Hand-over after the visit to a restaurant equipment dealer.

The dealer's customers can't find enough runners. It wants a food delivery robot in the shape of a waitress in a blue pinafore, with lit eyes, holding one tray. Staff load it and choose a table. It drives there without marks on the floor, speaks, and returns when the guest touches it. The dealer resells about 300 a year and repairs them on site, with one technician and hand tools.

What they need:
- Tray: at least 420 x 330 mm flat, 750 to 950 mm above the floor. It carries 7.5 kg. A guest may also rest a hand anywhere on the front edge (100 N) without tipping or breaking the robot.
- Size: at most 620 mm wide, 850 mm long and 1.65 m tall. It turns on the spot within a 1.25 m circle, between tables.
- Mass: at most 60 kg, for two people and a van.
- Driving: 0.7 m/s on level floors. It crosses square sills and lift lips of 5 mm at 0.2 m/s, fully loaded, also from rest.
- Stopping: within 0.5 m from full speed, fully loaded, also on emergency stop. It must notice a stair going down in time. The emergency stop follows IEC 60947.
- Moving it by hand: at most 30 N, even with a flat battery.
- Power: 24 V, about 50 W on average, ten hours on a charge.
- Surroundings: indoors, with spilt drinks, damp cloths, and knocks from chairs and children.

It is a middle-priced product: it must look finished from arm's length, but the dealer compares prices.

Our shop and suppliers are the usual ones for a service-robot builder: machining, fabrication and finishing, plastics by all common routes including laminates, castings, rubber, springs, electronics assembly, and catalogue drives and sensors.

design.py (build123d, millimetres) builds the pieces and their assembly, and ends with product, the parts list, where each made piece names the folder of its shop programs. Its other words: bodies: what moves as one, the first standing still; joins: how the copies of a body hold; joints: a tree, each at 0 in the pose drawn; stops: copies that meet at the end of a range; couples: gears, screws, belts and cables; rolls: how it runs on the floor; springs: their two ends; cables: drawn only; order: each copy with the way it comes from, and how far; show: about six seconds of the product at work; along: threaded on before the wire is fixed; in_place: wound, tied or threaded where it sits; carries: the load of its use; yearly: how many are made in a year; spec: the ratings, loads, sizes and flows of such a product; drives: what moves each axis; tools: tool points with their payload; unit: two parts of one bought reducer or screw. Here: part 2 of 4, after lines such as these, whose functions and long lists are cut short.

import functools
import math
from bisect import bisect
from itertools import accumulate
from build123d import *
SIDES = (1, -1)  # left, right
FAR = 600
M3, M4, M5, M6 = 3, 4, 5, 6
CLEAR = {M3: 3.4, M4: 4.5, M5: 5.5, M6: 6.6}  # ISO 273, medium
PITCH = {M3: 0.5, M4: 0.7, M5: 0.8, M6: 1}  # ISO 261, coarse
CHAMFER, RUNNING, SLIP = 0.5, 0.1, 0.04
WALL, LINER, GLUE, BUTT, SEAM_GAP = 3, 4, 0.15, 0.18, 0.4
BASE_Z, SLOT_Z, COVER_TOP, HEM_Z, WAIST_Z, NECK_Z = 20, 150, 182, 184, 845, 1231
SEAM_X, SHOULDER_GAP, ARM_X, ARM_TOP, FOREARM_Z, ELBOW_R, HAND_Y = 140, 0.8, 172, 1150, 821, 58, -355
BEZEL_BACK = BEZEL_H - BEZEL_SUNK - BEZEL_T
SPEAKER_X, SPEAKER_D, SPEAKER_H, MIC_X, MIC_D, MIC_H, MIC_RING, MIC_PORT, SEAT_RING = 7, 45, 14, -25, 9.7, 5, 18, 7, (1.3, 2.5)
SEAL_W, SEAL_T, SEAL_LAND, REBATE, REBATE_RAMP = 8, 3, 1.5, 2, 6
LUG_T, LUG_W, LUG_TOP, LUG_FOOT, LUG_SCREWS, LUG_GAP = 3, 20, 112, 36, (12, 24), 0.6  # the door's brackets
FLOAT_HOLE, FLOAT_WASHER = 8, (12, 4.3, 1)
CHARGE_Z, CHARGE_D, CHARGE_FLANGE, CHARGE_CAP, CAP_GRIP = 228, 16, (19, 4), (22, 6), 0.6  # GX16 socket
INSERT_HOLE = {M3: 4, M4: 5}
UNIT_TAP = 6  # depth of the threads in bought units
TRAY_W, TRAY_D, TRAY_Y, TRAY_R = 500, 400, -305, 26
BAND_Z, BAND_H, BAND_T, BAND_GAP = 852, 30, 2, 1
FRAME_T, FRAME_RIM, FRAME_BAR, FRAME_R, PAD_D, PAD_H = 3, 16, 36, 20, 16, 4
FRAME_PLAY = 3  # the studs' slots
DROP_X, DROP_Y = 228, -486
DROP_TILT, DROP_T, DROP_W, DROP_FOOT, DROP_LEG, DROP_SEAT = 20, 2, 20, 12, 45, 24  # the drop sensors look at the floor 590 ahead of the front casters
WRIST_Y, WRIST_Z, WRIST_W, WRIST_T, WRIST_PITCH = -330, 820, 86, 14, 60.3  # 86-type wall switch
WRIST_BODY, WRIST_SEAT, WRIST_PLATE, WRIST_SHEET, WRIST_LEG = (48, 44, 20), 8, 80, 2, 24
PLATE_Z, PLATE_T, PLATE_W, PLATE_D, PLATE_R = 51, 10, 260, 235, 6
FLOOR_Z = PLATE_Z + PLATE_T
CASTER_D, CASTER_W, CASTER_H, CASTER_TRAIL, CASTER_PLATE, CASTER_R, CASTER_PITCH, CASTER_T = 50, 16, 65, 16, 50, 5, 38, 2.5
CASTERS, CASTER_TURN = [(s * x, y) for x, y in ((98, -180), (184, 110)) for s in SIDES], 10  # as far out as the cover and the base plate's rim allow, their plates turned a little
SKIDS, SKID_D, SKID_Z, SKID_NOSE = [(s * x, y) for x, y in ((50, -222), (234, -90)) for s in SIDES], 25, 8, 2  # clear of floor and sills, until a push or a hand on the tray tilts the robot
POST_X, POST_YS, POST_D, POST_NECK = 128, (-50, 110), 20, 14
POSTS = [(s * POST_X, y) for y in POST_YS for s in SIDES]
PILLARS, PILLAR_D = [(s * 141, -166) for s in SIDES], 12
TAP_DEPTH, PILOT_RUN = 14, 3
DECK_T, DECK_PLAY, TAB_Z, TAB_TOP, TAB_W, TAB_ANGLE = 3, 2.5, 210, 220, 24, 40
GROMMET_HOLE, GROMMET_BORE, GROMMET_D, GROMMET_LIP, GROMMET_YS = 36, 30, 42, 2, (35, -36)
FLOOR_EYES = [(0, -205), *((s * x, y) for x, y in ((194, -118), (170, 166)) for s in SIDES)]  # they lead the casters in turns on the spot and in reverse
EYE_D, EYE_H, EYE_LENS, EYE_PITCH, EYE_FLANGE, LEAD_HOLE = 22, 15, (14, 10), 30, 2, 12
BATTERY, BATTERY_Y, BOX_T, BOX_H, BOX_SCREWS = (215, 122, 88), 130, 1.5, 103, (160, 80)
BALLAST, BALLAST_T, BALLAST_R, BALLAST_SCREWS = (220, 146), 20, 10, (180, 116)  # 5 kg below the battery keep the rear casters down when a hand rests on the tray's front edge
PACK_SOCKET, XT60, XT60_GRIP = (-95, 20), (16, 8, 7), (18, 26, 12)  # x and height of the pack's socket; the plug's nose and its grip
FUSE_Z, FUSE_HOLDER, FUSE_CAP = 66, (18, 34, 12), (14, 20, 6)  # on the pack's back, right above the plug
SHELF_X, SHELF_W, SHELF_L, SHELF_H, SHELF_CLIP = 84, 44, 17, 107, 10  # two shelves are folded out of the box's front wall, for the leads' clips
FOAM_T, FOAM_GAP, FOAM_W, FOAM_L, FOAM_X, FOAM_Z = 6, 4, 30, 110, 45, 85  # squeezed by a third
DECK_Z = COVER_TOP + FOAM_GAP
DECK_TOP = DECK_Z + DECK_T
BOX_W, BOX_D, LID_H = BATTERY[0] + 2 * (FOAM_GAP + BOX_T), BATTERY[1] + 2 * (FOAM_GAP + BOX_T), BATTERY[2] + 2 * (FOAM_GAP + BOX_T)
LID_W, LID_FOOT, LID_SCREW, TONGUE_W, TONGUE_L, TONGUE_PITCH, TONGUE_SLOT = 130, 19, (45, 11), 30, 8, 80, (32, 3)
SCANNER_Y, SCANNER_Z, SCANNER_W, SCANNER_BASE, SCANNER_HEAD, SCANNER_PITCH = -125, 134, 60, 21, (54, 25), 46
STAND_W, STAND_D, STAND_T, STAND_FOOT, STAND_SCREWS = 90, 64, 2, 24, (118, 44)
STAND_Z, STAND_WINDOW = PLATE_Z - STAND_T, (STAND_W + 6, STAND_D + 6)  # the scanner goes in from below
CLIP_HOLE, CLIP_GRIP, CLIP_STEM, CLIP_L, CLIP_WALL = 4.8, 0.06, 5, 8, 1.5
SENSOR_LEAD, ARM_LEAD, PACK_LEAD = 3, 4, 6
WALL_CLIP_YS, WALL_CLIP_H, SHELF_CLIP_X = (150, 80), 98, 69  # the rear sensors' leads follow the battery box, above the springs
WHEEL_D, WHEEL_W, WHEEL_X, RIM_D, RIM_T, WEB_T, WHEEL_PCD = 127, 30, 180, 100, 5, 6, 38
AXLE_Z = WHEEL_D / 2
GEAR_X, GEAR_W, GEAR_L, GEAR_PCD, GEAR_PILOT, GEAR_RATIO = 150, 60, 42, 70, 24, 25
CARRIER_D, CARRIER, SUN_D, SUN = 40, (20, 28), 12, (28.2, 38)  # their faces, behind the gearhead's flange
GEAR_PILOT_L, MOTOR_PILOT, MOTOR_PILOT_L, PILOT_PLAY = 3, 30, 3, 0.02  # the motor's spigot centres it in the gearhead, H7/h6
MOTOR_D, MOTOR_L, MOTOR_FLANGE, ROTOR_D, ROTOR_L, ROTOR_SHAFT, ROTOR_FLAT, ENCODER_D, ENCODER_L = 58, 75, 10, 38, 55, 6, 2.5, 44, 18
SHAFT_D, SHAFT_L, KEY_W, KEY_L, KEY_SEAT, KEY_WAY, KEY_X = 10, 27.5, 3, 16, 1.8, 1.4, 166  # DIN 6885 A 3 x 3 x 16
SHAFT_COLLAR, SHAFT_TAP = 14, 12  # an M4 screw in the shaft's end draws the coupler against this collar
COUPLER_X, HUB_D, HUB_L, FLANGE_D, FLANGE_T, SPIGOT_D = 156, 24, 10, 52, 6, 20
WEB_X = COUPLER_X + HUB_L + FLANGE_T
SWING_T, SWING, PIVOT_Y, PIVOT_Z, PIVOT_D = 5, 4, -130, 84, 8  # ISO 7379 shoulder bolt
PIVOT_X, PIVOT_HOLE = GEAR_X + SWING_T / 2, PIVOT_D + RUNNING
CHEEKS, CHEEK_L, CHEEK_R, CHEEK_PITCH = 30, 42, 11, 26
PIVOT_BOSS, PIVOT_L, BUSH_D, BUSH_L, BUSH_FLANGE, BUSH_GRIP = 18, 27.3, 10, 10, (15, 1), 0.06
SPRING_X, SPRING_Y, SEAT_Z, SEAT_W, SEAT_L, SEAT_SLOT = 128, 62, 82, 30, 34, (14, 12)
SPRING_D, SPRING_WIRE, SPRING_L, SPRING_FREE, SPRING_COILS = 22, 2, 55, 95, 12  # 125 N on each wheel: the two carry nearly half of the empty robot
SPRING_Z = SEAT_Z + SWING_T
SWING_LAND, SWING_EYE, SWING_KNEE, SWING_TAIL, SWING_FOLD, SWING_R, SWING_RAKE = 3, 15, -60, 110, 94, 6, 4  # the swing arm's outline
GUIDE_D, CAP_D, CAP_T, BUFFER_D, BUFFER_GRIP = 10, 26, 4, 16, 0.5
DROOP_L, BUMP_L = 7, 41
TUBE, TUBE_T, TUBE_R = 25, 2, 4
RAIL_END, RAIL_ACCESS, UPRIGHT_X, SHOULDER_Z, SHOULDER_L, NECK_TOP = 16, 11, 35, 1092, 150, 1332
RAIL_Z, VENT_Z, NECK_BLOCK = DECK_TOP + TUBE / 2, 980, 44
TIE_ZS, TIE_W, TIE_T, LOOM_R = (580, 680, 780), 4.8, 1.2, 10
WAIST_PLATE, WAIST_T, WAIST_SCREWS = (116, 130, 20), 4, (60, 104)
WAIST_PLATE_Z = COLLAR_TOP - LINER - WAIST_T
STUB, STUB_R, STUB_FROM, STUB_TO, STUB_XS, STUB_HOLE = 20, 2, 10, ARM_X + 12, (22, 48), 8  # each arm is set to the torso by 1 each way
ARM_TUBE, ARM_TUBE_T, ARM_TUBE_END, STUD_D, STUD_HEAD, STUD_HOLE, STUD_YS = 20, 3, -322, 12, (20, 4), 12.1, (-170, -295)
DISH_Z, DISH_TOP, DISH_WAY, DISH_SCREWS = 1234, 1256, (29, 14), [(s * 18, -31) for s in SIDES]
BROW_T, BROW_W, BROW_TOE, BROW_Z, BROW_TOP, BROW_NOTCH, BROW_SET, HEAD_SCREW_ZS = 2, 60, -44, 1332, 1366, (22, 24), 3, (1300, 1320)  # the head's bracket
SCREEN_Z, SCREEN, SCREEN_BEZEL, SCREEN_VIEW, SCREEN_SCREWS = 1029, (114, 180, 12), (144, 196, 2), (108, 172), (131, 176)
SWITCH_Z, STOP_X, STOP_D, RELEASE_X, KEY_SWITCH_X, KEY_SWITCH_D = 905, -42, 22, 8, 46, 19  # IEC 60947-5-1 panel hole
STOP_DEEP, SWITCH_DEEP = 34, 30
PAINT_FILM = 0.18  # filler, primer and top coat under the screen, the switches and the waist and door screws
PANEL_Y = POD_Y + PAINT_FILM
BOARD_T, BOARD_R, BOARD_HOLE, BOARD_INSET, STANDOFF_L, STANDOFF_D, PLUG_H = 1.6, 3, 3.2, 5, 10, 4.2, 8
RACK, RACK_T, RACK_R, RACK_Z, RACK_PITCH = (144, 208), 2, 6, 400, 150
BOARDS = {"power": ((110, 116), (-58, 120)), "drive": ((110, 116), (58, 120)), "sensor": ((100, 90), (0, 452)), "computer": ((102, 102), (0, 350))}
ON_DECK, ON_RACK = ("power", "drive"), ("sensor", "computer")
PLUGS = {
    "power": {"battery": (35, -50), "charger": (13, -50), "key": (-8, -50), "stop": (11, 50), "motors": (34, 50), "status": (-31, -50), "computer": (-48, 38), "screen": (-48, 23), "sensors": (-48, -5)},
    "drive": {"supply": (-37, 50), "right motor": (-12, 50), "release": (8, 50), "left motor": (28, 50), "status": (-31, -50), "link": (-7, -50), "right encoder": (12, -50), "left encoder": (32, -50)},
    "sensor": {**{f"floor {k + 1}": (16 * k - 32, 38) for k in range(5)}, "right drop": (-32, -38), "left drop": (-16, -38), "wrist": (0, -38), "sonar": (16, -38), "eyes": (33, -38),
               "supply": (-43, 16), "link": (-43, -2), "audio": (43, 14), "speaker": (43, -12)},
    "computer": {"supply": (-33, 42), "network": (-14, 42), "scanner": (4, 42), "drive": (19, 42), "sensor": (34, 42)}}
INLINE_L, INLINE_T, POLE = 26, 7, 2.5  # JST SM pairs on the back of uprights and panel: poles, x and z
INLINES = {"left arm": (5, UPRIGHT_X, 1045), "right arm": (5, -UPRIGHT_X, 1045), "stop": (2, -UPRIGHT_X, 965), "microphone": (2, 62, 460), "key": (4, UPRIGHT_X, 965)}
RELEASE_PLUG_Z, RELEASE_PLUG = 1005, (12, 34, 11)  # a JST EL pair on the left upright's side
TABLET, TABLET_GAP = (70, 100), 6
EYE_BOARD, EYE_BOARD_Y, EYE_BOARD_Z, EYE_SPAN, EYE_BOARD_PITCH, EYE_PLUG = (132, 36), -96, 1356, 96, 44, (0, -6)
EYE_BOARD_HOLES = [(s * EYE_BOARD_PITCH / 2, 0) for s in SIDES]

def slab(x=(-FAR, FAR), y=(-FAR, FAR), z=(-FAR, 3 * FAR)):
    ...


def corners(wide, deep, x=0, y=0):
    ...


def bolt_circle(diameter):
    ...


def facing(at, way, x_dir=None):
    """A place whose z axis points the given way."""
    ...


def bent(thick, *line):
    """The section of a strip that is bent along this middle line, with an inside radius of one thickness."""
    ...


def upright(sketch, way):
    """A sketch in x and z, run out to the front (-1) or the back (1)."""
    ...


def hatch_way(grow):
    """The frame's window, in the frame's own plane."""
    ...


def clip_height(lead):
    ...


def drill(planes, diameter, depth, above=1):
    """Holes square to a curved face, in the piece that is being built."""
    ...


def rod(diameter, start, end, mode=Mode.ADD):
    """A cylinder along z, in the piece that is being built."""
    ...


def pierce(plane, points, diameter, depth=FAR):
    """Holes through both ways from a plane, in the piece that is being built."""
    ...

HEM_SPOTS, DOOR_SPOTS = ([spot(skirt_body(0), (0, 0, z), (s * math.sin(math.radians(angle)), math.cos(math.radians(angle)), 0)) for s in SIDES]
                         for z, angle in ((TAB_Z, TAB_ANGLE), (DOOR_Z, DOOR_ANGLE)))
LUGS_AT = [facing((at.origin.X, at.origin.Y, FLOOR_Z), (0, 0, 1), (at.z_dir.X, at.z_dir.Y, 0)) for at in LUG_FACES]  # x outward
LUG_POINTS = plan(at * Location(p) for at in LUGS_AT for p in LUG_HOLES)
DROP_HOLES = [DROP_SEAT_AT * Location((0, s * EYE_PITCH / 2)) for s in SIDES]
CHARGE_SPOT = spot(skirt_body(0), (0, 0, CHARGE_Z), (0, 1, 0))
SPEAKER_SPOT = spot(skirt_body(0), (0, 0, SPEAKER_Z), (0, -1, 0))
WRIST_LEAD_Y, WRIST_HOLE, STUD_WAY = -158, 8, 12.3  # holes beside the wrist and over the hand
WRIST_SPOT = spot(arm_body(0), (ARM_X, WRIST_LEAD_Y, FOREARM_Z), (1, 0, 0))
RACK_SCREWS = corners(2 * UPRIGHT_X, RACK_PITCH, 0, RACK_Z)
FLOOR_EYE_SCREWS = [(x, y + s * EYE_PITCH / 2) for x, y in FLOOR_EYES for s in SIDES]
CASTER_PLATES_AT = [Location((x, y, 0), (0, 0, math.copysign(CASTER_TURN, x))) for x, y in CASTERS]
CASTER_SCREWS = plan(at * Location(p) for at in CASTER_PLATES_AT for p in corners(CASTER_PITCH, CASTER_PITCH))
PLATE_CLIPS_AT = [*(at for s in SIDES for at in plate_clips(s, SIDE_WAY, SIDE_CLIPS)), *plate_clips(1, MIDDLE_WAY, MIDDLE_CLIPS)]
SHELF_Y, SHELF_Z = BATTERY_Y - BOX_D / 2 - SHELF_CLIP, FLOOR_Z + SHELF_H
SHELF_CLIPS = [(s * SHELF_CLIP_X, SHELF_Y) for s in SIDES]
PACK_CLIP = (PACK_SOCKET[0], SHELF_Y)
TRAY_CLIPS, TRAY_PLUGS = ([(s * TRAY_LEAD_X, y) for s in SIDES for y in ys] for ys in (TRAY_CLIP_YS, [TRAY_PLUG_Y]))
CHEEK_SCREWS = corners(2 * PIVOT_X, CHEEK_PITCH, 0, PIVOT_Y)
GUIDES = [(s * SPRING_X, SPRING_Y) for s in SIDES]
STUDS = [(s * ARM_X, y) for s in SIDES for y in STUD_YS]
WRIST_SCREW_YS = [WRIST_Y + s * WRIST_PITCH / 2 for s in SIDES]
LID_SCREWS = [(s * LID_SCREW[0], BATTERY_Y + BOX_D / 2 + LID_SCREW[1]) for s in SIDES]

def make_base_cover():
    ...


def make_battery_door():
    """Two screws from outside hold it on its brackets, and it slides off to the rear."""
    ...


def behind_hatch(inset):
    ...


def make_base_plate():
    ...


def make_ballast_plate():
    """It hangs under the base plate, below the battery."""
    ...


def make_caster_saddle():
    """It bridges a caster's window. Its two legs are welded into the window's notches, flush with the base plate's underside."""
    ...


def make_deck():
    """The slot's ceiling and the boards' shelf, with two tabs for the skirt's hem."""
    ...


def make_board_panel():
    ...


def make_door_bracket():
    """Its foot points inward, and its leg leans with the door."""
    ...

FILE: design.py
def make_waist_plate():
    with BuildPart() as plate:
        with BuildSketch(Plane.XY.offset(WAIST_PLATE_Z)):
            RectangleRounded(*WAIST_PLATE)
            with GridLocations(2 * UPRIGHT_X, 0, 2, 1):
                RectangleRounded(TUBE + SEAM_GAP, TUBE + SEAM_GAP, TUBE_R, mode=Mode.SUBTRACT)
            Circle(GROMMET_HOLE / 2, mode=Mode.SUBTRACT)
        extrude(amount=WAIST_T)
        pierce(Plane.XY.offset(WAIST_PLATE_Z), corners(*WAIST_SCREWS), M4)
    return plate.part


@functools.cache
def make_left_swing_arm():
    """Pivot eye in front, gearhead seat in the middle, and the spring's seat folded inward at the tail."""
    half, eye, tail, fold = GEAR_W / 2 + SWING_LAND, SWING_EYE, SWING_TAIL, SWING_FOLD
    with BuildPart() as arm:
        with BuildSketch(Plane.YZ.offset(GEAR_X)) as outline:
            Polygon((PIVOT_Y - eye, PIVOT_Z - eye), (SWING_KNEE, PIVOT_Z - eye), (-half, AXLE_Z - half), (half, AXLE_Z - half), (half + SWING_RAKE, fold),
                    (SPRING_Y + SEAT_W / 2, fold), (SPRING_Y + SEAT_W / 2, tail), (-half, tail), (PIVOT_Y - eye, PIVOT_Z + eye), align=None)
            fillet([v for v in outline.vertices() if (v.X, v.Y) != (SPRING_Y + SEAT_W / 2, fold)], SWING_R)
        extrude(amount=SWING_T)
        with BuildSketch(Plane.XZ.offset(-SPRING_Y)):
            add(bent(SWING_T, (PIVOT_X, fold + 1), (PIVOT_X, SEAT_Z + SWING_T / 2), (GEAR_X - SEAT_L + 1, SEAT_Z + SWING_T / 2)))
        extrude(amount=SEAT_W / 2, both=True)
        with BuildSketch(Plane.XY.offset(SEAT_Z)), Locations((SPRING_X, SPRING_Y)):
            SlotOverall(*SEAT_SLOT, rotation=90)
        extrude(amount=SWING_T, mode=Mode.SUBTRACT)
        pierce(Plane.YZ, [(0, AXLE_Z)], GEAR_PILOT + 0.2)
        pierce(Plane.YZ, [(y, AXLE_Z + z) for y, z in bolt_circle(GEAR_PCD)], CLEAR[M4])
        pierce(Plane.YZ, [(PIVOT_Y, PIVOT_Z)], PIVOT_BOSS + 0.2)
    return arm.part


def make_right_swing_arm():
    return mirror(make_left_swing_arm(), Plane.YZ)


def make_pivot_bracket():
    middle, high = (CHEEKS + SWING_T) / 2, PIVOT_Z - FLOOR_Z
    with BuildPart() as bracket:
        with BuildSketch(Plane.XZ):
            add(bent(SWING_T, (-middle, high + CHEEK_R), (-middle, SWING_T / 2), (middle, SWING_T / 2), (middle, high + CHEEK_R)))
        extrude(amount=CHEEK_L / 2, both=True)
        fillet(bracket.edges().filter_by(Axis.X).group_by(Axis.Z)[-1], CHEEK_R)
        pierce(Plane.YZ, [(0, high)], PIVOT_HOLE)
        pierce(Plane.XY, [(0, s * CHEEK_PITCH / 2) for s in SIDES], M5, SWING_T)
    return bracket.part


def make_battery_box():
    """Floor, two sides and a front wall, which has two slots for the lid and two shelves for the leads. The pack slides out to the rear."""
    side, front, floor, relief = (BOX_W - BOX_T) / 2, (BOX_T - BOX_D) / 2, BOX_T / 2, 3 * BOX_T
    wall = Plane.XZ.offset(-front)
    with BuildPart() as box:
        with BuildSketch(Plane.XZ):
            add(bent(BOX_T, (-side, BOX_H), (-side, floor), (side, floor), (side, BOX_H)))
        extrude(amount=BOX_D / 2 - relief, both=True)
        with BuildSketch(Plane.YZ):
            add(bent(BOX_T, (front, BOX_H), (front, floor), (0, floor)))
        extrude(amount=BOX_W / 2 - relief, both=True)
        with BuildSketch(*(Plane.YZ.offset(s * SHELF_X) for s in SIDES)):
            add(bent(BOX_T, (front, LID_H), (front, SHELF_H - floor), (front - SHELF_L, SHELF_H - floor)))
        extrude(amount=SHELF_W / 2, both=True)
        pierce(Plane.XY.offset(SHELF_H), [(x, y - BATTERY_Y) for x, y in (*SHELF_CLIPS, PACK_CLIP)], CLIP_HOLE, BOX_T)
        pierce(Plane.YZ, [(y - BATTERY_Y, WALL_CLIP_H) for y in WALL_CLIP_YS], CLIP_HOLE)
        with BuildSketch(wall), Locations((0, LID_H - TONGUE_SLOT[1] / 2)), GridLocations(TONGUE_PITCH, 0, 2, 1):
            RectangleRounded(*TONGUE_SLOT, CHAMFER)
        extrude(amount=BOX_T, both=True, mode=Mode.SUBTRACT)
        pierce(Plane.XY, corners(*BOX_SCREWS), CLEAR[M4], BOX_T)
    return box.part


def make_battery_lid():
    """A strap over the pack: two tongues in the box's front wall, and a foot on the base plate."""
    top, back, front = LID_H - BOX_T / 2, (BOX_D - BOX_T) / 2, 2 * BOX_T - BOX_D / 2
    with BuildPart() as lid:
        with BuildSketch(Plane.YZ):
            add(bent(BOX_T, (front, top), (back, top), (back, BOX_T / 2), (BOX_D / 2 + LID_FOOT, BOX_T / 2)))
        extrude(amount=LID_W / 2, both=True)
        fillet(lid.edges().filter_by(Axis.Z).group_by(Axis.Y)[-1], LID_FOOT / 3)
        with BuildSketch(Plane.XY.offset(LID_H)), Locations((0, front)), GridLocations(TONGUE_PITCH, 0, 2, 1):
            RectangleRounded(TONGUE_W, 2 * TONGUE_L, 2 * BOX_T)
        extrude(amount=-BOX_T)
        pierce(Plane.XY, [(x, y - BATTERY_Y) for x, y in LID_SCREWS], CLEAR[M4], BOX_T)
    return lid.part


def make_scanner_bracket():
    middle, top, foot = (STAND_W - STAND_T) / 2, SCANNER_Z - STAND_Z - STAND_T / 2, STAND_W / 2 + STAND_FOOT
    with BuildPart() as bracket:
        with BuildSketch(Plane.XZ):
            add(bent(STAND_T, (-foot, STAND_T / 2), (-middle, STAND_T / 2), (-middle, top), (middle, top), (middle, STAND_T / 2), (foot, STAND_T / 2)))
        extrude(amount=STAND_D / 2, both=True)
        pierce(Plane.XY, corners(*STAND_SCREWS), CLEAR[M4])
        pierce(Plane.XY, corners(SCANNER_PITCH, SCANNER_PITCH), CLEAR[M3])
    return bracket.part


def make_head_bracket():
    """Its foot holds the head, its web is set for height on the neck post, and its nose carries the eye board."""
    foot, web, nose = DISH_Z + LINER + BROW_T / 2, -(TUBE + BROW_T) / 2, EYE_BOARD_Y + STANDOFF_L - BROW_T / 2
    with BuildPart() as bracket:
        with BuildSketch(Plane.YZ):
            add(bent(BROW_T, (BROW_TOE, foot), (web, foot), (web, BROW_Z), (nose, BROW_Z), (nose, BROW_TOP)))
        extrude(amount=BROW_W / 2, both=True)
        fillet(bracket.edges().filter_by(Axis.Z).filter_by_position(Axis.Z, foot - 1, foot + 1).group_by(Axis.Y)[0], 12)
        with BuildSketch(Plane.XZ.offset(-nose)), Locations((0, BROW_TOP)):
            RectangleRounded(BROW_NOTCH[0], 2 * BROW_NOTCH[1], 4)
        extrude(amount=BROW_T, both=True, mode=Mode.SUBTRACT)
        pierce(Plane.XZ.offset(-nose), [(x, EYE_BOARD_Z) for x, _ in EYE_BOARD_HOLES], STANDOFF_D, BROW_T)
        with BuildSketch(Plane.XZ.offset(-web)), Locations(*((0, z) for z in HEAD_SCREW_ZS)):
            SlotCenterToCenter(BROW_SET, CLEAR[M4], rotation=90)
        extrude(amount=BROW_T, both=True, mode=Mode.SUBTRACT)
        pierce(Plane.XY.offset(foot), DISH_SCREWS, CLEAR[M4], BROW_T)
    return bracket.part


def make_tray_frame():
    """A lattice that is welded all round into the foot of the band: over each hand a web that runs out to the band, and a narrow bar in the middle."""
    wide, deep = TRAY_W - 2 * BAND_T - SEAM_GAP, TRAY_D - 2 * BAND_T - SEAM_GAP
    with BuildPart() as frame:
        with BuildSketch(Plane.XY.offset(BAND_Z)), Locations((0, TRAY_Y)):
            RectangleRounded(wide, deep, TRAY_R - BAND_T)
            with GridLocations(ARM_X, 0, 2, 1):
                RectangleRounded(ARM_X - FRAME_BAR, deep - 2 * FRAME_RIM, FRAME_R, mode=Mode.SUBTRACT)
        extrude(amount=FRAME_T)
        with BuildSketch(Plane.XY.offset(BAND_Z)), Locations(*STUDS):
            SlotCenterToCenter(FRAME_PLAY, CLEAR[M6])
        extrude(amount=FRAME_T, mode=Mode.SUBTRACT)
        pierce(Plane.XY.offset(BAND_Z), TRAY_CLIPS + TRAY_PLUGS, CLIP_HOLE)
    return frame.part


def make_drop_bracket():
    """Its foot is welded under the tray's frame; its leg sinks to the rear, so that the sensor on it looks ahead."""
    tilt = math.radians(DROP_TILT)
    with BuildPart() as bracket:
        with BuildSketch(Plane.YZ):
            add(bent(DROP_T, (-DROP_FOOT, -DROP_T / 2), (0, -DROP_T / 2), (DROP_LEG * math.cos(tilt), -DROP_T / 2 - DROP_LEG * math.sin(tilt))))
        extrude(amount=DROP_W / 2, both=True)
        drill([Plane(at).offset(DROP_T) for at in DROP_HOLES], M3, 2 * DROP_T)
    return bracket.part


def make_wrist_bracket():
    middle, top = (TRAY_W - WRIST_SHEET) / 2, BAND_Z - WRIST_SHEET / 2
    with BuildPart() as bracket:
        with BuildSketch(Plane.XZ.offset(-WRIST_Y)):
            add(bent(WRIST_SHEET, (TRAY_W / 2 - WRIST_LEG, top), (middle, top), (middle, WRIST_Z - WRIST_PLATE / 2)))
        extrude(amount=WRIST_PLATE / 2, both=True)
        fillet(bracket.edges().filter_by(Axis.X).group_by(Axis.Z)[0], 5)
        pierce(Plane.YZ, [(y, WRIST_Z) for y in WRIST_SCREW_YS], M4)
        with BuildSketch(Plane.YZ), Locations((WRIST_Y, WRIST_Z)):
            RectangleRounded(WRIST_BODY[0] + 2, WRIST_BODY[1] + 2, 3)
        extrude(amount=FAR, mode=Mode.SUBTRACT)
    return bracket.part


# Tube and bar

def make_tray_band():
    """Flat stainless bar, bent round the tray, its ends welded at the back."""
    with BuildPart() as band:
        with BuildSketch(Plane.XY.offset(BAND_Z)), Locations((0, TRAY_Y)):
            RectangleRounded(TRAY_W, TRAY_D, TRAY_R)
            RectangleRounded(TRAY_W - 2 * BAND_T, TRAY_D - 2 * BAND_T, TRAY_R - BAND_T, mode=Mode.SUBTRACT)
            with Locations((0, TRAY_D / 2)):
                Rectangle(BAND_GAP, 4 * BAND_T, mode=Mode.SUBTRACT)
        extrude(amount=BAND_H)
    return band.part


def square_tube(plane, start, end):
    """A length of the mast's tube, in the piece that is being built."""
    with BuildSketch(plane.offset(start)) as section:
        RectangleRounded(TUBE, TUBE, TUBE_R)
        RectangleRounded(TUBE - 2 * TUBE_T, TUBE - 2 * TUBE_T, TUBE_R - TUBE_T, mode=Mode.SUBTRACT)
    extrude(section.sketch, amount=end - start)


def make_foot_rail():
    with BuildPart() as rail:
        square_tube(Plane.ZX, POST_YS[0] - RAIL_END, POST_YS[1] + RAIL_END)
        pierce(Plane.XY, [(0, y) for y in POST_YS], CLEAR[M6])
        pierce(Plane.XY.offset(TUBE / 2), [(0, y) for y in POST_YS], RAIL_ACCESS, 2 * TUBE_T)
    return rail.part


def make_cross_rail():
    with BuildPart() as rail:
        square_tube(Plane.YZ, TUBE / 2 - POST_X, POST_X - TUBE / 2)
        pierce(Plane.XY, [(0, 0)], CLEAR[M4])  # vent for welding
    return rail.part


def make_upright():
    with BuildPart() as tube:
        square_tube(Plane.XY, DECK_TOP + TUBE, SHOULDER_Z - TUBE / 2)
        pierce(Plane.YZ, [(0, VENT_Z)], CLEAR[M4])  # vent for welding
        pierce(Plane.XZ.offset(-TUBE / 2), [(0, z) for x, z in RACK_SCREWS if x > 0], M4, 2 * TUBE_T)
    return tube.part


def make_shoulder_bar():
    with BuildPart() as bar:
        square_tube(Plane.YZ, -SHOULDER_L / 2, SHOULDER_L / 2)
        pierce(Plane.XZ.offset(-TUBE / 2), [(s * x, 0) for s in SIDES for x in STUB_XS], STUB_HOLE, 2 * TUBE_T)
    return bar.part


def make_neck_post():
    with BuildPart() as post:
        square_tube(Plane.XY, SHOULDER_Z + TUBE / 2, NECK_TOP)
        pierce(Plane.XZ.offset(TUBE / 2), [(0, z) for z in HEAD_SCREW_ZS], CLEAR[M4], 2 * TUBE_T)
    return post.part


def make_neck_block():
    """Welded into the post's top, it has the threads for the head."""
    with BuildPart() as bar:
        with BuildSketch(Plane.XY.offset(NECK_TOP)):
            RectangleRounded(STUB, STUB, STUB_R)
        extrude(amount=-NECK_BLOCK)
        pierce(Plane.XZ, [(0, z) for z in HEAD_SCREW_ZS], M4)
    return bar.part


def make_shoulder_stub():
    with BuildPart() as stub:
        with BuildSketch(Plane.YZ.offset(STUB_FROM)):
            RectangleRounded(STUB, STUB, STUB_R)
        extrude(amount=STUB_TO - STUB_FROM)
        pierce(Plane.XZ, [(x, 0) for x in STUB_XS], M6)
    return stub.part


def make_arm_tube():
    with BuildPart() as tube:
        with BuildLine(Plane.YZ):
            FilletPolyline((0, SHOULDER_Z - STUB / 2), (0, FOREARM_Z), (ARM_TUBE_END, FOREARM_Z), radius=ELBOW_R)
        with BuildSketch(Plane.XY.offset(SHOULDER_Z - STUB / 2)):
            Circle(ARM_TUBE / 2)
            Circle(ARM_TUBE / 2 - ARM_TUBE_T, mode=Mode.SUBTRACT)
        sweep()
        pierce(Plane.XY.offset(FOREARM_Z), [(0, y) for y in STUD_YS], STUD_HOLE)
    return tube.part


def buffer(length):
    with BuildPart() as tube:
        rod(BUFFER_D, 0, length)
        rod(GUIDE_D - BUFFER_GRIP, 0, length, Mode.SUBTRACT)
    return tube.part


def make_droop_stop():
    return buffer(DROOP_L)


def make_bump_stop():
    return buffer(BUMP_L)


def make_spring():
    with BuildPart() as spring:
        rod(SPRING_D, 0, SPRING_L)
        rod(SPRING_D - 2 * SPRING_WIRE, 0, SPRING_L, Mode.SUBTRACT)
    return spring.part


# Turned pieces: each is (diameter, z of its upper end) step by step from z = 0

POST_STEPS = [(POST_D, COVER_TOP - WALL - FLOOR_Z), (POST_NECK, DECK_Z - FLOOR_Z)]
PILLAR_STEPS = [(PILLAR_D, SLOT_Z - WALL - FLOOR_Z)]
GUIDE_STEPS = [(GUIDE_D, SPRING_Z + SPRING_L - FLOOR_Z)]
CAP_STEPS = [(CAP_D, CAP_T)]
SKID_STEPS = [(SKID_D, PLATE_Z - SKID_Z)]
BOSS_STEPS = [(PIVOT_BOSS, PIVOT_L)]
STUD_STEPS = [STUD_HEAD, (STUD_D, BAND_Z - FOREARM_Z + ARM_TUBE / 2)]
COUPLER_STEPS = [(HUB_D, HUB_L), (FLANGE_D, HUB_L + FLANGE_T), (SPIGOT_D - 0.05, HUB_L + FLANGE_T + WEB_T)]

def turned(steps, nose=CHAMFER):
    """A stepped round with chamfered ends, in the piece that is being built."""
    line, foot = [(0, 0)], 0
    for diameter, top in steps:
        line, foot = line + [(diameter / 2, foot), (diameter / 2, top)], top
    with BuildSketch(Plane.XZ) as section:
        Polygon(*line, (0, foot), align=None)
        for end, size in ((0, CHAMFER), (foot, nose)):
            chamfer([v for v in section.vertices() if v.X > 0 and v.Y == end], size)
    revolve(section.sketch, axis=Axis.Z)


def tapped_pillar(steps, thread, both=True, nose=CHAMFER):
    with BuildPart() as pillar:
        turned(steps, nose)
        for end, way in ((0, 1), (steps[-1][1], -1))[:1 + both]:
            rod(thread - PITCH[thread], end, end + way * (TAP_DEPTH + PILOT_RUN), Mode.SUBTRACT)
            rod(thread, end, end + way * TAP_DEPTH, Mode.SUBTRACT)
    return pillar.part


def make_post():
    return tapped_pillar(POST_STEPS, M6)


def make_cover_pillar():
    return tapped_pillar(PILLAR_STEPS, M5)


def make_spring_guide():
    return tapped_pillar(GUIDE_STEPS, M6)


def make_tray_stud():
    return tapped_pillar(STUD_STEPS, M6, both=False)


def make_anti_tip_skid():
    return tapped_pillar(SKID_STEPS, M6, both=False, nose=SKID_NOSE)


def make_spring_cap():
    with BuildPart() as cap:
        turned(CAP_STEPS)
        rod(CLEAR[M6], 0, CAP_T, Mode.SUBTRACT)
    return cap.part


def make_pivot_boss():
    with BuildPart() as boss:
        turned(BOSS_STEPS)
        rod(BUSH_D, 0, PIVOT_L, Mode.SUBTRACT)
    return boss.part


def make_wheel_coupler():
    length = COUPLER_STEPS[-1][1]
    with BuildPart() as coupler:
        turned(COUPLER_STEPS)
        rod(SHAFT_D, 0, length, Mode.SUBTRACT)
        with BuildSketch():
            Rectangle(SHAFT_D / 2 + KEY_WAY, KEY_W, align=(Align.MIN, Align.CENTER))
        extrude(amount=length, mode=Mode.SUBTRACT)
        pierce(Plane.XY, bolt_circle(WHEEL_PCD), M5)
        drill([Plane((HUB_D / 2, 0, HUB_L / 2), z_dir=(1, 0, 0))], M4, HUB_D / 2 - 2)
    return coupler.part


# Bare circuit boards

def board(size, holes):
    with BuildPart() as pcb:
        with BuildSketch():
            RectangleRounded(*size, BOARD_R)
            with Locations(*holes):
                Circle(BOARD_HOLE / 2, mode=Mode.SUBTRACT)
        extrude(amount=BOARD_T)
    return pcb.part


def mounting(size):
    return corners(size[0] - 2 * BOARD_INSET, size[1] - 2 * BOARD_INSET)


def make_power_board():
    return board(BOARDS["power"][0], mounting(BOARDS["power"][0]))


def make_drive_board():
    return board(BOARDS["drive"][0], mounting(BOARDS["drive"][0]))


def make_sensor_board():
    return board(BOARDS["sensor"][0], mounting(BOARDS["sensor"][0]))


def make_eye_board():
    return board(EYE_BOARD, EYE_BOARD_HOLES)


# Bought units: their outsides, without teeth, windings, balls or contact blocks

def block(wide, deep, start, end, radius=2, at=(0, 0), mode=Mode.ADD):
    """A box with round upright edges, in the piece that is being built."""
    with BuildSketch(Plane.XY.offset(start)) as outline, Locations(at):
        RectangleRounded(wide, deep, radius)
    extrude(outline.sketch, amount=end - start, mode=mode)


def rounds(*steps, bore=None):
    """A round standard part from (diameter, from, to) steps."""
    with BuildPart() as part:
        for step in steps:
            rod(*step)
        if bore:
            rod(bore, -FAR, FAR, Mode.SUBTRACT)
    return part.part


def make_gearhead():
    with BuildPart() as case:
        block(GEAR_W, GEAR_W, -GEAR_L, 0, 4)
        rod(GEAR_PILOT, 0, GEAR_PILOT_L)
        rod(SHAFT_D + RUNNING, -GEAR_L, GEAR_PILOT_L, Mode.SUBTRACT)
        rod(MOTOR_PILOT + PILOT_PLAY, -GEAR_L, MOTOR_PILOT_L + 2 * RUNNING - GEAR_L, Mode.SUBTRACT)
        rod(CARRIER_D + 2, -CARRIER[1] - RUNNING, -CARRIER[0] + RUNNING, Mode.SUBTRACT)
        rod(SUN_D + RUNNING, -SUN[1] - RUNNING, -CARRIER[1], Mode.SUBTRACT)
        pierce(Plane.XY, bolt_circle(GEAR_PCD), CLEAR[M4])
    return case.part


def make_output_shaft():
    with BuildPart() as shaft:
        rod(SHAFT_D - 0.02, -CARRIER[0], SHAFT_L)
        chamfer(shaft.edges().group_by(Axis.Z)[-1], CHAMFER)
        rod(CARRIER_D, -CARRIER[1], -CARRIER[0])
        rod(SHAFT_COLLAR, GEAR_PILOT_L + CHAMFER, COUPLER_X - GEAR_X)
        rod(M4, SHAFT_L - SHAFT_TAP, SHAFT_L, Mode.SUBTRACT)
        with BuildSketch(Plane.YZ.offset(SHAFT_D / 2 - KEY_SEAT)), Locations((0, KEY_X - GEAR_X)):
            SlotOverall(KEY_L, KEY_W, rotation=90)
        extrude(amount=KEY_W, mode=Mode.SUBTRACT)
    return shaft.part


def make_sun_gear():
    with BuildPart() as gear:
        with BuildSketch(Plane.XY.offset(-SUN[1])):
            Circle(SUN_D / 2)
            with BuildSketch(mode=Mode.SUBTRACT):
                Circle((ROTOR_SHAFT + SLIP) / 2)
                split(bisect_by=Plane.YZ.offset(ROTOR_FLAT + SLIP / 2), keep=Keep.BOTTOM)
        extrude(amount=SUN[1] - SUN[0])
    return gear.part


def make_key():
    with BuildPart() as key:
        with BuildSketch(Plane.YZ.offset(SHAFT_D / 2 - KEY_SEAT)):
            SlotOverall(KEY_L, KEY_W, rotation=90)
        extrude(amount=KEY_W)
    return key.part


def make_drive_motor():
    with BuildPart() as motor:
        rod(MOTOR_D, -MOTOR_L, 0)
        fillet(motor.edges().group_by(Axis.Z)[0], 3)
        block(GEAR_W, GEAR_W, -MOTOR_FLANGE, 0, 4)
        rod(MOTOR_PILOT, 0, MOTOR_PILOT_L)
        chamfer(motor.edges().group_by(Axis.Z)[-1], CHAMFER)
        pierce(Plane.XY, bolt_circle(GEAR_PCD), M4, MOTOR_FLANGE)
        rod(ROTOR_D + 1, -(MOTOR_L + ROTOR_L) / 2 - RUNNING, -(MOTOR_L - ROTOR_L) / 2 + RUNNING, Mode.SUBTRACT)
        rod(ROTOR_SHAFT + RUNNING, -MOTOR_L, MOTOR_PILOT_L, Mode.SUBTRACT)
    return motor.part


def make_motor_rotor():
    with BuildPart() as rotor:
        rod(ROTOR_D, -(MOTOR_L + ROTOR_L) / 2, -(MOTOR_L - ROTOR_L) / 2)
        rod(ROTOR_SHAFT, -MOTOR_L - ENCODER_L + 5, GEAR_L - SUN[0] - 1)
        add(slab(x=(ROTOR_FLAT, FAR), z=(MOTOR_PILOT_L, FAR)), mode=Mode.SUBTRACT)
    return rotor.part


def make_encoder():
    with BuildPart() as encoder:
        rod(ENCODER_D, -ENCODER_L, 0)
        fillet(encoder.edges().group_by(Axis.Z)[0], 2)
        rod(ROTOR_SHAFT + 1, 4 - ENCODER_L, 0, Mode.SUBTRACT)
    return encoder.part


def make_wheel_hub():
    web = WEB_X - WHEEL_X
    with BuildPart() as hub:
        rod(RIM_D, -WHEEL_W / 2, WHEEL_W / 2)
        rod(RIM_D - 2 * RIM_T, -WHEEL_W, web, Mode.SUBTRACT)
        rod(RIM_D - 2 * RIM_T, web + WEB_T, WHEEL_W, Mode.SUBTRACT)
        pierce(Plane.XY, [(0, 0)], SPIGOT_D)
        pierce(Plane.XY, bolt_circle(WHEEL_PCD), CLEAR[M5])
        with PolarLocations(35, 6):
            Hole(6)
    return hub.part


def make_tyre():
    with BuildPart() as tyre:
        rod(WHEEL_D, -WHEEL_W / 2, WHEEL_W / 2)
        fillet(tyre.edges().filter_by(GeomType.CIRCLE), 5)
        rod(RIM_D, -WHEEL_W, WHEEL_W, Mode.SUBTRACT)
    return tyre.part


def make_caster_plate():
    with BuildPart() as plate:
        block(CASTER_PLATE, CASTER_PLATE, CASTER_H - CASTER_T, CASTER_H, CASTER_R)
        rod(32, CASTER_H - 8, CASTER_H - CASTER_T)
        rod(8, CASTER_H - 12, CASTER_H - 8)
        rod(16, CASTER_H - 13, CASTER_H - 11 - RUNNING)
        pierce(Plane.XY, corners(CASTER_PITCH, CASTER_PITCH), CLEAR[M4])
    return plate.part


def make_caster_fork():
    top, axle = CASTER_H - 8 - RUNNING, CASTER_D / 2
    with BuildPart() as fork:
        with BuildSketch(Plane.YZ) as cheek:
            Polygon((-12, top), (-12, top - 8), (CASTER_TRAIL - 5, axle - 6), (CASTER_TRAIL + 7, axle - 6), (CASTER_TRAIL + 7, axle + 6), (12, top), align=None)
            fillet(cheek.vertices().group_by(Axis.Y)[0], 5)
        extrude(amount=CASTER_W / 2 + 2.5, both=True)
        add(slab((-CASTER_W / 2 - 0.5, CASTER_W / 2 + 0.5), z=(0, CASTER_H - 11)), mode=Mode.SUBTRACT)
        rod(32, CASTER_H - 11, top)
        rod(8 + RUNNING, CASTER_H - 11, top, Mode.SUBTRACT)
        with BuildSketch(Plane.YZ), Locations((CASTER_TRAIL, axle)):
            Circle(3)
        extrude(amount=CASTER_W / 2 + 3.5, both=True)
    return fork.part


def make_caster_wheel():
    with BuildPart() as wheel:
        rod(CASTER_D, -CASTER_W / 2, CASTER_W / 2)
        fillet(wheel.edges().filter_by(GeomType.CIRCLE), 3)
        rod(6 + RUNNING, -CASTER_W, CASTER_W, Mode.SUBTRACT)
    return wheel.part


def make_battery():
    with BuildPart() as pack:
        Box(*BATTERY, align=(Align.CENTER, Align.CENTER, Align.MIN))
        fillet(pack.edges(), 4)
        with BuildSketch(Plane.XZ.offset(-BATTERY[1] / 2)), Locations(PACK_SOCKET):
            RectangleRounded(*XT60[:2], 2)
        extrude(amount=XT60[2], mode=Mode.SUBTRACT)
    return pack.part


def make_battery_plug():
    """Angled: z = 0 is the pack's rear face, and the lead leaves along y."""
    with BuildPart() as plug:
        block(XT60[0], XT60[1] + SLIP, -XT60[2], 0)
        block(*XT60_GRIP[:2], 0, XT60_GRIP[2], at=(0, XT60_GRIP[1] / 2 - XT60[1]))
    return plug.part


def make_inline_plug(poles):
    """Plug and socket, mated, in their clip."""
    with BuildPart() as pair:
        block(POLE * (poles + 1), INLINE_L, 0, INLINE_T - 2, 0.5)
        block(2 * POLE, INLINE_L / 2, INLINE_T - 2, INLINE_T, 0.5)
    return pair.part


def make_fuse_holder():
    """In line with the pack's lead, which runs along y; the fuse is under the cap."""
    with BuildPart() as holder:
        block(*FUSE_HOLDER[:2], 0, FUSE_HOLDER[2], 3)
        block(*FUSE_CAP[:2], FUSE_HOLDER[2], FUSE_HOLDER[2] + FUSE_CAP[2])
    return holder.part


def make_mounted_plug(size, pushed_in):
    """Plug and socket, mated, in a holder that sticks on or has a stem."""
    wide, long, high = size
    with BuildPart() as pair:
        block(wide, long, 0, high - 2, 1)
        block(wide / 2, long / 2, high - 2, high, 0.5)
        if pushed_in:
            rod(CLIP_HOLE + CLIP_GRIP, -CLIP_STEM, 0)
    return pair.part


def make_cable_clip(lead):
    """A saddle that the lead snaps into along x, on a ribbed stem."""
    with BuildPart() as clip:
        block(CLIP_L, lead + 3 * CLIP_WALL, 0, CLIP_WALL + lead, 1)
        pierce(Plane.YZ, [(0, clip_height(lead))], lead)
        add(slab(y=(-lead / 3, lead / 3), z=(clip_height(lead), FAR)), mode=Mode.SUBTRACT)
        rod(CLIP_HOLE + CLIP_GRIP, -CLIP_STEM, 0)
    return clip.part


def make_hatch_seal():
    """Drawn at its free thickness."""
    with BuildPart() as seal:
        add(behind_hatch(REBATE - GLUE - SEAL_T) & upright(hatch_way(SEAL_LAND + SEAL_W), 1))
        add(behind_hatch(REBATE - GLUE), mode=Mode.SUBTRACT)
        add(upright(hatch_way(SEAL_LAND), 1), mode=Mode.SUBTRACT)
    return seal.part


def make_socket_cap():
    with BuildPart() as cap:
        rod(CHARGE_CAP[0], CHAMFER, CHARGE_CAP[1])
        fillet(cap.edges().group_by(Axis.Z)[-1], 1.5)
        rod(CHARGE_FLANGE[0] - CAP_GRIP, 0, CHARGE_FLANGE[1], Mode.SUBTRACT)
    return cap.part


def make_foam_strip():
    with BuildPart() as pad:
        Box(FOAM_W, FOAM_L, FOAM_T, align=(Align.CENTER, Align.CENTER, Align.MIN))
    return pad.part


def make_cable_tie():
    """Round the left upright and the loom."""
    long = LOOM_R + UPRIGHT_X + TUBE / 2
    with BuildPart() as tie:
        with BuildSketch(), Locations((long / 2 - LOOM_R, 0)):
            RectangleRounded(long + 2 * TIE_T, TUBE + 2 * TIE_T, TUBE_R + TIE_T)
            RectangleRounded(long, TUBE, TUBE_R, mode=Mode.SUBTRACT)
        extrude(amount=TIE_W)
    return tie.part


def grommet(sheet):
    return rounds((GROMMET_D, -GROMMET_LIP, 0), (GROMMET_HOLE, 0, sheet), (GROMMET_D, sheet, sheet + GROMMET_LIP), bore=GROMMET_BORE)


def make_scanner():
    with BuildPart() as scanner:
        block(SCANNER_W, SCANNER_W, 0, SCANNER_BASE, 6)
        rod(SCANNER_HEAD[0], SCANNER_BASE, SCANNER_BASE + SCANNER_HEAD[1])
        fillet(scanner.edges().group_by(Axis.Z)[-1], 3)
        pierce(Plane.XY, corners(SCANNER_PITCH, SCANNER_PITCH), M3, UNIT_TAP)
    return scanner.part


def make_infrared_sensor():
    with BuildPart() as sensor:
        with BuildSketch():
            SlotOverall(EYE_PITCH + 8, 10, rotation=90)
        extrude(amount=-EYE_FLANGE)
        rod(EYE_D, -EYE_H, 0)
        fillet(sensor.edges().group_by(Axis.Z)[0], 2.5)
        rod(EYE_LENS[0], -EYE_H - EYE_LENS[1], -EYE_H)
        pierce(Plane.XY, [(0, s * EYE_PITCH / 2) for s in SIDES], CLEAR[M3])
    return sensor.part


def make_computer():
    size = BOARDS["computer"][0]
    with BuildPart() as computer:
        add(board(size, mounting(size)))
        block(80, 66, BOARD_T, 10, at=(0, -8))
        with BuildSketch(Plane.XY.offset(10)), Locations((0, -8)), GridLocations(7, 0, 11, 1):
            Rectangle(2, 62)
        extrude(amount=18)
        for at in PLUGS["computer"].values():
            block(13, 10, BOARD_T, BOARD_T + PLUG_H, 0.5, at)
    return computer.part


def make_screen():
    """An open-frame monitor: z = 0 is the back of its bezel."""
    with BuildPart() as screen:
        block(*SCREEN_BEZEL[:2], 0, SCREEN_BEZEL[2], 8)
        block(*SCREEN[:2], -SCREEN[2], 0, 6)
        block(*SCREEN_VIEW, SCREEN_BEZEL[2] - 0.5, SCREEN_BEZEL[2], 1, mode=Mode.SUBTRACT)
        with BuildSketch(Plane.XY.offset(-SCREEN[2])), Locations(*mounting(TABLET)):
            Circle(3)
            Circle(M3 / 2, mode=Mode.SUBTRACT)
        extrude(amount=-TABLET_GAP)
        pierce(Plane.XY, corners(*SCREEN_SCREWS), CLEAR[M3])
    return screen.part


def make_screen_computer():
    with BuildPart() as computer:
        add(board(TABLET, mounting(TABLET)))
        block(30, 30, BOARD_T, 9)
        block(48, 12, BOARD_T, BOARD_T + PLUG_H, 0.5, (0, 6 - TABLET[1] / 2))
    return computer.part


def make_stop_switch():
    with BuildPart() as switch:
        rod(30, 0, 8)
        rod(STOP_D, -STOP_DEEP, 0)
        rod(14, 8, 12)
        rod(40, 12, 24)
        fillet(switch.edges().group_by(Axis.Z)[-1], 8)
    return switch.part


def make_wrist_switch():
    """Its closed body passes through the bracket; two screws go in from the front, under the glass."""
    with BuildPart() as switch:
        block(WRIST_W, WRIST_W, 0, WRIST_T - 2, 3)
        block(*WRIST_BODY[:2], -WRIST_BODY[2], 0)
        for width, start in ((CLEAR[M4], 0), (2 * CLEAR[M4], WRIST_SEAT)):
            with BuildSketch(Plane.XY.offset(start)), GridLocations(WRIST_PITCH, 0, 2, 1):
                SlotCenterToCenter(2, width)
            extrude(amount=WRIST_T, mode=Mode.SUBTRACT)
    return switch.part


def make_wrist_glass():
    with BuildPart() as glass:
        block(WRIST_W - 4, WRIST_W - 4, WRIST_T - 2, WRIST_T, 2)
    return glass.part


def make_speaker():
    with BuildPart() as speaker:
        with BuildSketch(Plane.XZ):
            Polygon((0, -4), (SPEAKER_D / 2 - 3, 0), (SPEAKER_D / 2, 0), (SPEAKER_D / 2, -4), (13, -8), (13, -SPEAKER_H), (0, -SPEAKER_H), align=None)
        revolve(axis=Axis.Z)
    return speaker.part


def make_nut(thread, flats, high):
    with BuildPart() as nut:
        with BuildSketch():
            RegularPolygon(flats / 2, 6, major_radius=False)
            Circle(thread / 2, mode=Mode.SUBTRACT)
        extrude(amount=high)
    return nut.part


HEADS = {"ISO4762": {M3: (5.5, 3), M4: (7, 4), M5: (8.5, 5), M6: (10, 6)}, "ISO7380": {M3: (5.7, 1.65), M4: (7.6, 2.2), M5: (9.5, 2.75), M6: (10.5, 3.3)}}


@functools.cache
def make_screw(standard, thread, length):
    wide, high = HEADS[standard][thread]
    with BuildPart() as screw:
        rod(wide, 0, high)
        chamfer(screw.edges().group_by(Axis.Z)[-1], high * (0.1 if standard == "ISO4762" else 0.7))
        rod(thread, -length, 0)
        with BuildSketch(Plane.XY.offset(high)):
            RegularPolygon(0.33 * thread, 6, major_radius=False)
        extrude(amount=-high / 2, mode=Mode.SUBTRACT)
    return screw.part


# Places in the assembly

UP, DOWN, FRONT, BACK = (0, 0, 1), (0, 0, -1), (0, -1, 0), (0, 1, 0)


def axle(side, x):
    """On the drive axle, z outward and x up."""
    return facing((side * x, 0, AXLE_Z), (side, 0, 0), UP)


def pivot(side, x, way=1):
    return facing((side * x, PIVOT_Y, PIVOT_Z), (side * way, 0, 0), UP)


def on_back(x, y, z):
    return facing((x, y, z), BACK, (-1, 0, 0))


def on_front(x, y, z):
    return facing((x, y, z), FRONT, (1, 0, 0))


def behind_bezel(x, deep=0):
    return SPEAKER_SPOT.location * Location((x, 0, BEZEL_BACK - deep))


def under(points, z):
    return [facing((x, y, z), DOWN, (1, 0, 0)) for x, y in points]


def over(points, z):
    return [Location((x, y, z)) for x, y in points]


TABLET_Y = PANEL_Y - SCREEN[2] - TABLET_GAP
FOAMS = [(s * FOAM_X, BATTERY_Y) for s in SIDES]
WALL_FOAMS = [facing((i * (BOX_W / 2 - BOX_T), BATTERY_Y + j * (BOX_D / 2 - BOX_T), FOAM_Z), (-i, -j, 0), UP) for i, j in ((1, 0), (-1, 0), (0, -1), (0, 1))]
COVER_FOAMS = [(s * POST_X, sum(POST_YS) / 2) for s in SIDES]
BATTERY_Z = FLOOR_Z + BOX_T + FOAM_GAP
PACK_PLUG_AT = on_back(PACK_SOCKET[0], BATTERY_Y + BATTERY[1] / 2, BATTERY_Z + PACK_SOCKET[1])
BOARD_AT = {name: Location((u, v, DECK_Z + STANDOFF_L)) if name in ON_DECK else facing((u, TUBE / 2 + STANDOFF_L, v), BACK, (1, 0, 0)) for name, (_, (u, v)) in BOARDS.items()}
BOARD_FEET = [BOARD_AT[name] * Location(p) for name, (size, _) in BOARDS.items() for p in mounting(size)]
FUSE_AT = on_back(PACK_SOCKET[0], BATTERY_Y + BATTERY[1] / 2, BATTERY_Z + FUSE_Z)
WALL_CLIPS_AT = [facing((s * BOX_W / 2, y, FLOOR_Z + WALL_CLIP_H), (s, 0, 0), BACK) for s in SIDES for y in WALL_CLIP_YS]
CLIPS_AT = [*PLATE_CLIPS_AT, *WALL_CLIPS_AT, *under(SHELF_CLIPS, SHELF_Z - BOX_T), *(facing((x, y, BAND_Z), DOWN, BACK) for x, y in TRAY_CLIPS)]
RELEASE_PLUG_AT = facing((UPRIGHT_X + TUBE / 2, 0, RELEASE_PLUG_Z), (1, 0, 0), BACK)
WRIST_GROMMETS_AT = [facing((s * WRIST_SPOT.origin.X, WRIST_LEAD_Y, FOREARM_Z), (s * WRIST_SPOT.z_dir.X, WRIST_SPOT.z_dir.Y, WRIST_SPOT.z_dir.Z)) for s in SIDES]
INLINE_AT = {name: on_back(x, TUBE / 2 + RACK_T * (name == "microphone"), z) for name, (_, x, z) in INLINES.items()}
DROPS_AT = [Location((s * DROP_X, DROP_Y, BAND_Z)) for s in SIDES]
WRIST_AT = facing((TRAY_W / 2, WRIST_Y, WRIST_Z), (1, 0, 0), BACK)
WASHERS_AT = [*(Location(at.offset(PAINT_FILM)) for at in DOOR_SPOTS), *(Location(at) for at in HEM_SPOTS), *(axle(s, WEB_X + WEB_T) for s in SIDES)]
BOTH_SIDES = [Location(), Location((0, 0, 0), (0, 0, 180))]

if __name__ == "__main__":
    cap, button = functools.partial(make_screw, "ISO4762"), functools.partial(make_screw, "ISO7380")
    once = functools.cache(lambda make, *sizes: make(*sizes))
    bush = rounds((BUSH_FLANGE[0], 0, BUSH_FLANGE[1]), (BUSH_D + BUSH_GRIP, 1 - BUSH_L, 0), bore=PIVOT_D + 0.05)
    shoulder = CHEEKS + 2 * SWING_T
    pivot_bolt = rounds((13, 0, 5.5), (PIVOT_D - 0.02, -shoulder, 0), (M6, -shoulder - 11, -shoulder))
    washer = rounds((12, 0, 1.6), bore=6.4)
    large_washer = rounds((FLOAT_WASHER[0], 0, FLOAT_WASHER[2]), bore=FLOAT_WASHER[1])
    standoff = rounds((STANDOFF_D, 0, STANDOFF_L), bore=M3)
    small_insert, large_insert = (rounds((INSERT_HOLE[size], -length, 0), bore=size) for size, length in ((M3, WALL), (M4, LINER)))
    drop_sensor = make_infrared_sensor()
    push_switch = rounds((22, 0, 2), (15, 2, 3.5), (KEY_SWITCH_D, -SWITCH_DEEP, 0))
    wrist_grommet = rounds((WRIST_HOLE + 3, 0, 2), (WRIST_HOLE, -WALL - 1, 0), (WRIST_HOLE + 2, -WALL - 2.5, -WALL - 1), bore=ARM_LEAD)
    set_screw, pad = rounds((M4, -5, 0)), rounds((PAD_D, -PAD_H, 0))
    assembly = Compound(children=[
        Location() * make_base_plate(),  # Base plate-1
        *[at * once(make_caster_saddle) for at in CASTER_PLATES_AT],  # Caster saddle
        *[at * once(make_caster_plate) for at in CASTER_PLATES_AT],  # Caster plate
        *[at * once(make_caster_fork) for at in over(CASTERS, 0)],  # Caster fork
        *[facing((x, y + CASTER_TRAIL, CASTER_D / 2), (1, 0, 0)) * once(make_caster_wheel) for x, y in CASTERS],  # Caster wheel
        *[at * button(M4, 8) for at in under(CASTER_SCREWS, CASTER_H - CASTER_T)],  # Caster screw
        *[at * once(make_anti_tip_skid) for at in under(SKIDS, PLATE_Z)],  # Anti-tip skid
        *[at * cap(M6, 20) for at in over(SKIDS, FLOOR_Z)],  # Skid screw
        Location() * make_ballast_plate(),  # Ballast plate-1
        *[at * cap(M5, 25) for at in under(corners(*BALLAST_SCREWS, 0, BATTERY_Y), PLATE_Z - BALLAST_T)],  # Ballast screw
        *[at * once(make_cable_clip, SENSOR_LEAD) for at in CLIPS_AT],  # Cable clip
        *[at * once(make_infrared_sensor) for at in over(FLOOR_EYES, PLATE_Z)],  # Infrared sensor
        *[at * button(M3, 5) for at in under(FLOOR_EYE_SCREWS, PLATE_Z - EYE_FLANGE) + [at * p * Location((0, 0, -EYE_FLANGE), (180, 0, 0)) for at in DROPS_AT for p in DROP_HOLES]],  # Sensor screw
        *[Location((s * PIVOT_X, PIVOT_Y, FLOOR_Z)) * once(make_pivot_bracket) for s in SIDES],  # Pivot bracket
        *[at * cap(M5, 16) for at in under(CHEEK_SCREWS, PLATE_Z)],  # Cheek screw
        *[at * cap(M6, 20) for at in under(GUIDES + POSTS, PLATE_Z)],  # Chassis screw
        Location() * make_left_swing_arm(),  # Left swing arm-1
        Location() * make_right_swing_arm(),  # Right swing arm-1
        *[pivot(s, PIVOT_X - PIVOT_L / 2) * once(make_pivot_boss) for s in SIDES],  # Pivot boss
        *[pivot(s, PIVOT_X + way * PIVOT_L / 2, way) * bush for s in SIDES for way in SIDES],  # Pivot bush
        *[pivot(s, PIVOT_X + shoulder / 2) * pivot_bolt for s in SIDES],  # Pivot bolt
        *[pivot(s, PIVOT_X - shoulder / 2, -1) * washer for s in SIDES],  # Pivot washer
        *[pivot(s, PIVOT_X - shoulder / 2 - 1.6, -1) * once(make_nut, M6, 10, 7) for s in SIDES],  # Pivot nut
        *[axle(s, GEAR_X) * once(make_gearhead) for s in SIDES],  # Gearhead
        *[axle(s, GEAR_X) * once(make_output_shaft) for s in SIDES],  # Output shaft
        *[axle(s, GEAR_X) * once(make_sun_gear) for s in SIDES],  # Sun gear
        *[axle(s, GEAR_X - GEAR_L) * once(make_drive_motor) for s in SIDES],  # Drive motor
        *[axle(s, GEAR_X - GEAR_L) * once(make_motor_rotor) for s in SIDES],  # Motor rotor
        *[axle(s, GEAR_X - GEAR_L - MOTOR_L) * once(make_encoder) for s in SIDES],  # Encoder
        *[axle(s, GEAR_X + SWING_T) * Location(p) * cap(M4, 55) for s in SIDES for p in bolt_circle(GEAR_PCD)],  # Gearhead screw
        *[axle(s, KEY_X) * once(make_key) for s in SIDES],  # Key
        *[axle(s, COUPLER_X) * once(make_wheel_coupler) for s in SIDES],  # Wheel coupler
        *[Location((s * (COUPLER_X + HUB_L / 2), 0, AXLE_Z + SHAFT_D / 2 - KEY_SEAT + KEY_W + 5)) * set_screw for s in SIDES],  # Set screw
        *[axle(s, WHEEL_X) * once(make_wheel_hub) for s in SIDES],  # Wheel hub
        *[axle(s, WHEEL_X) * once(make_tyre) for s in SIDES],  # Tyre
        *[axle(s, WEB_X + WEB_T) * Location(p) * cap(M5, 12) for s in SIDES for p in bolt_circle(WHEEL_PCD)],  # Wheel screw
        *[at * once(make_spring_guide) for at in over(GUIDES, FLOOR_Z)],  # Spring guide
        *[at * once(make_droop_stop) for at in over(GUIDES, FLOOR_Z)],  # Droop stop
        *[at * once(make_bump_stop) for at in over(GUIDES, SPRING_Z + SPRING_L - BUMP_L)],  # Bump stop
        *[at * once(make_spring) for at in over(GUIDES, SPRING_Z)],  # Spring
        *[at * once(make_spring_cap) for at in over(GUIDES, SPRING_Z + SPRING_L)],  # Spring cap
        *[at * cap(M6, 12) for at in over(GUIDES, SPRING_Z + SPRING_L + CAP_T)],  # Cap screw
        Location((0, BATTERY_Y, FLOOR_Z)) * make_battery_box(),  # Battery box-1
        *[at * button(M4, 6) for at in over(corners(*BOX_SCREWS, 0, BATTERY_Y), FLOOR_Z + BOX_T)],  # Box screw
        *[at * once(make_foam_strip) for at in over(FOAMS, FLOOR_Z + BOX_T) + WALL_FOAMS + under(FOAMS, FLOOR_Z + LID_H - BOX_T) + over(COVER_FOAMS, COVER_TOP)],  # Foam strip
        Location((0, BATTERY_Y, BATTERY_Z)) * make_battery(),  # Battery-1
        PACK_PLUG_AT * make_battery_plug(),  # Battery plug-1
        FUSE_AT * make_fuse_holder(),  # Pack fuse-1
        Location((*PACK_CLIP, SHELF_Z), (0, 0, 90)) * make_cable_clip(PACK_LEAD),  # Pack lead clip-1
        Location((0, BATTERY_Y, FLOOR_Z)) * make_battery_lid(),  # Battery lid-1

        *[at * button(M4, 6) for at in over(LID_SCREWS, FLOOR_Z + BOX_T)],  # Lid screw
        Location((0, SCANNER_Y, STAND_Z)) * make_scanner_bracket(),  # Scanner bracket-1
        Location((0, SCANNER_Y, SCANNER_Z)) * make_scanner(),  # Laser scanner-1
        *[at * button(M3, 6) for at in under(corners(SCANNER_PITCH, SCANNER_PITCH, 0, SCANNER_Y), SCANNER_Z - STAND_T)],  # Scanner screw
        *[at * button(M4, 6) for at in under(corners(*STAND_SCREWS, 0, SCANNER_Y), STAND_Z)],  # Bracket screw
        *[at * once(make_post) for at in over(POSTS, FLOOR_Z)],  # Post
        *[at * once(make_cover_pillar) for at in over(PILLARS, FLOOR_Z)],  # Cover pillar
        *[at * cap(M5, 16) for at in under(PILLARS, PLATE_Z)],  # Pillar screw
        Location() * make_base_cover(),  # Base cover-1
        *[at * button(M5, 12) for at in over(PILLARS, SLOT_Z)],  # Cover screw
        Location() * make_battery_door(),  # Battery door-1
        *[at * once(make_door_bracket) for at in LUGS_AT],  # Door bracket
        *[at * button(M4, 8) for at in over(LUG_POINTS, FLOOR_Z + LUG_T)],  # Foot screw
        *[at * large_washer for at in WASHERS_AT],  # Large washer
        *[at * Location((0, 0, FLOAT_WASHER[2])) * button(M4, 10) for at in WASHERS_AT[:2]],  # Door screw
        *[at * Location((0, 0, FLOAT_WASHER[2])) * button(M4, 10) for at in WASHERS_AT[2:4]],  # Hem screw
        *[at * Location((0, 0, FLOAT_WASHER[2])) * button(M4, 10) for at in WASHERS_AT[4:]],  # Shaft screw
        Location(CHARGE_SPOT) * rounds((CHARGE_FLANGE[0], 0, CHARGE_FLANGE[1]), (CHARGE_D, -16, 0)),  # Charging socket-1
        Location(CHARGE_SPOT.offset(-WALL - 3.3)) * make_nut(CHARGE_D, 19, 3),  # Socket nut-1
        Location(CHARGE_SPOT) * make_socket_cap(),  # Socket cap-1
        Location() * make_deck(),  # Deck-1
        *[at * once(grommet, DECK_T) for at in over([(0, y) for y in GROMMET_YS], DECK_Z)],  # Grommet
        Location() * make_board_panel(),  # Board panel-1
        *[on_back(x, TUBE / 2 + RACK_T, z) * button(M4, 6) for x, z in RACK_SCREWS],  # Panel screw
        *[at * Location((0, 0, -STANDOFF_L)) * standoff for at in BOARD_FEET],  # Standoff
        BOARD_AT["power"] * make_power_board(),  # Power board-1
        BOARD_AT["drive"] * make_drive_board(),  # Drive board-1
        BOARD_AT["sensor"] * make_sensor_board(),  # Sensor board-1
        BOARD_AT["computer"] * make_computer(),  # Navigation computer-1
        *[at * Location((0, 0, BOARD_T)) * button(M3, 6) for at in BOARD_FEET],  # Board screw
        *[INLINE_AT[name] * once(make_inline_plug, 2) for name in INLINES if INLINES[name][0] == 2],  # Two-pole plug
        INLINE_AT["key"] * make_inline_plug(4),  # Four-pole plug-1
        *[INLINE_AT[name] * once(make_inline_plug, 5) for name in INLINES if INLINES[name][0] == 5],  # Five-pole plug
        RELEASE_PLUG_AT * make_mounted_plug(RELEASE_PLUG, False),  # Release plug-1
        *[Location((s * POST_X, 0, RAIL_Z)) * once(make_foot_rail) for s in SIDES],  # Foot rail
        Location((0, 0, RAIL_Z)) * make_cross_rail(),  # Cross rail-1
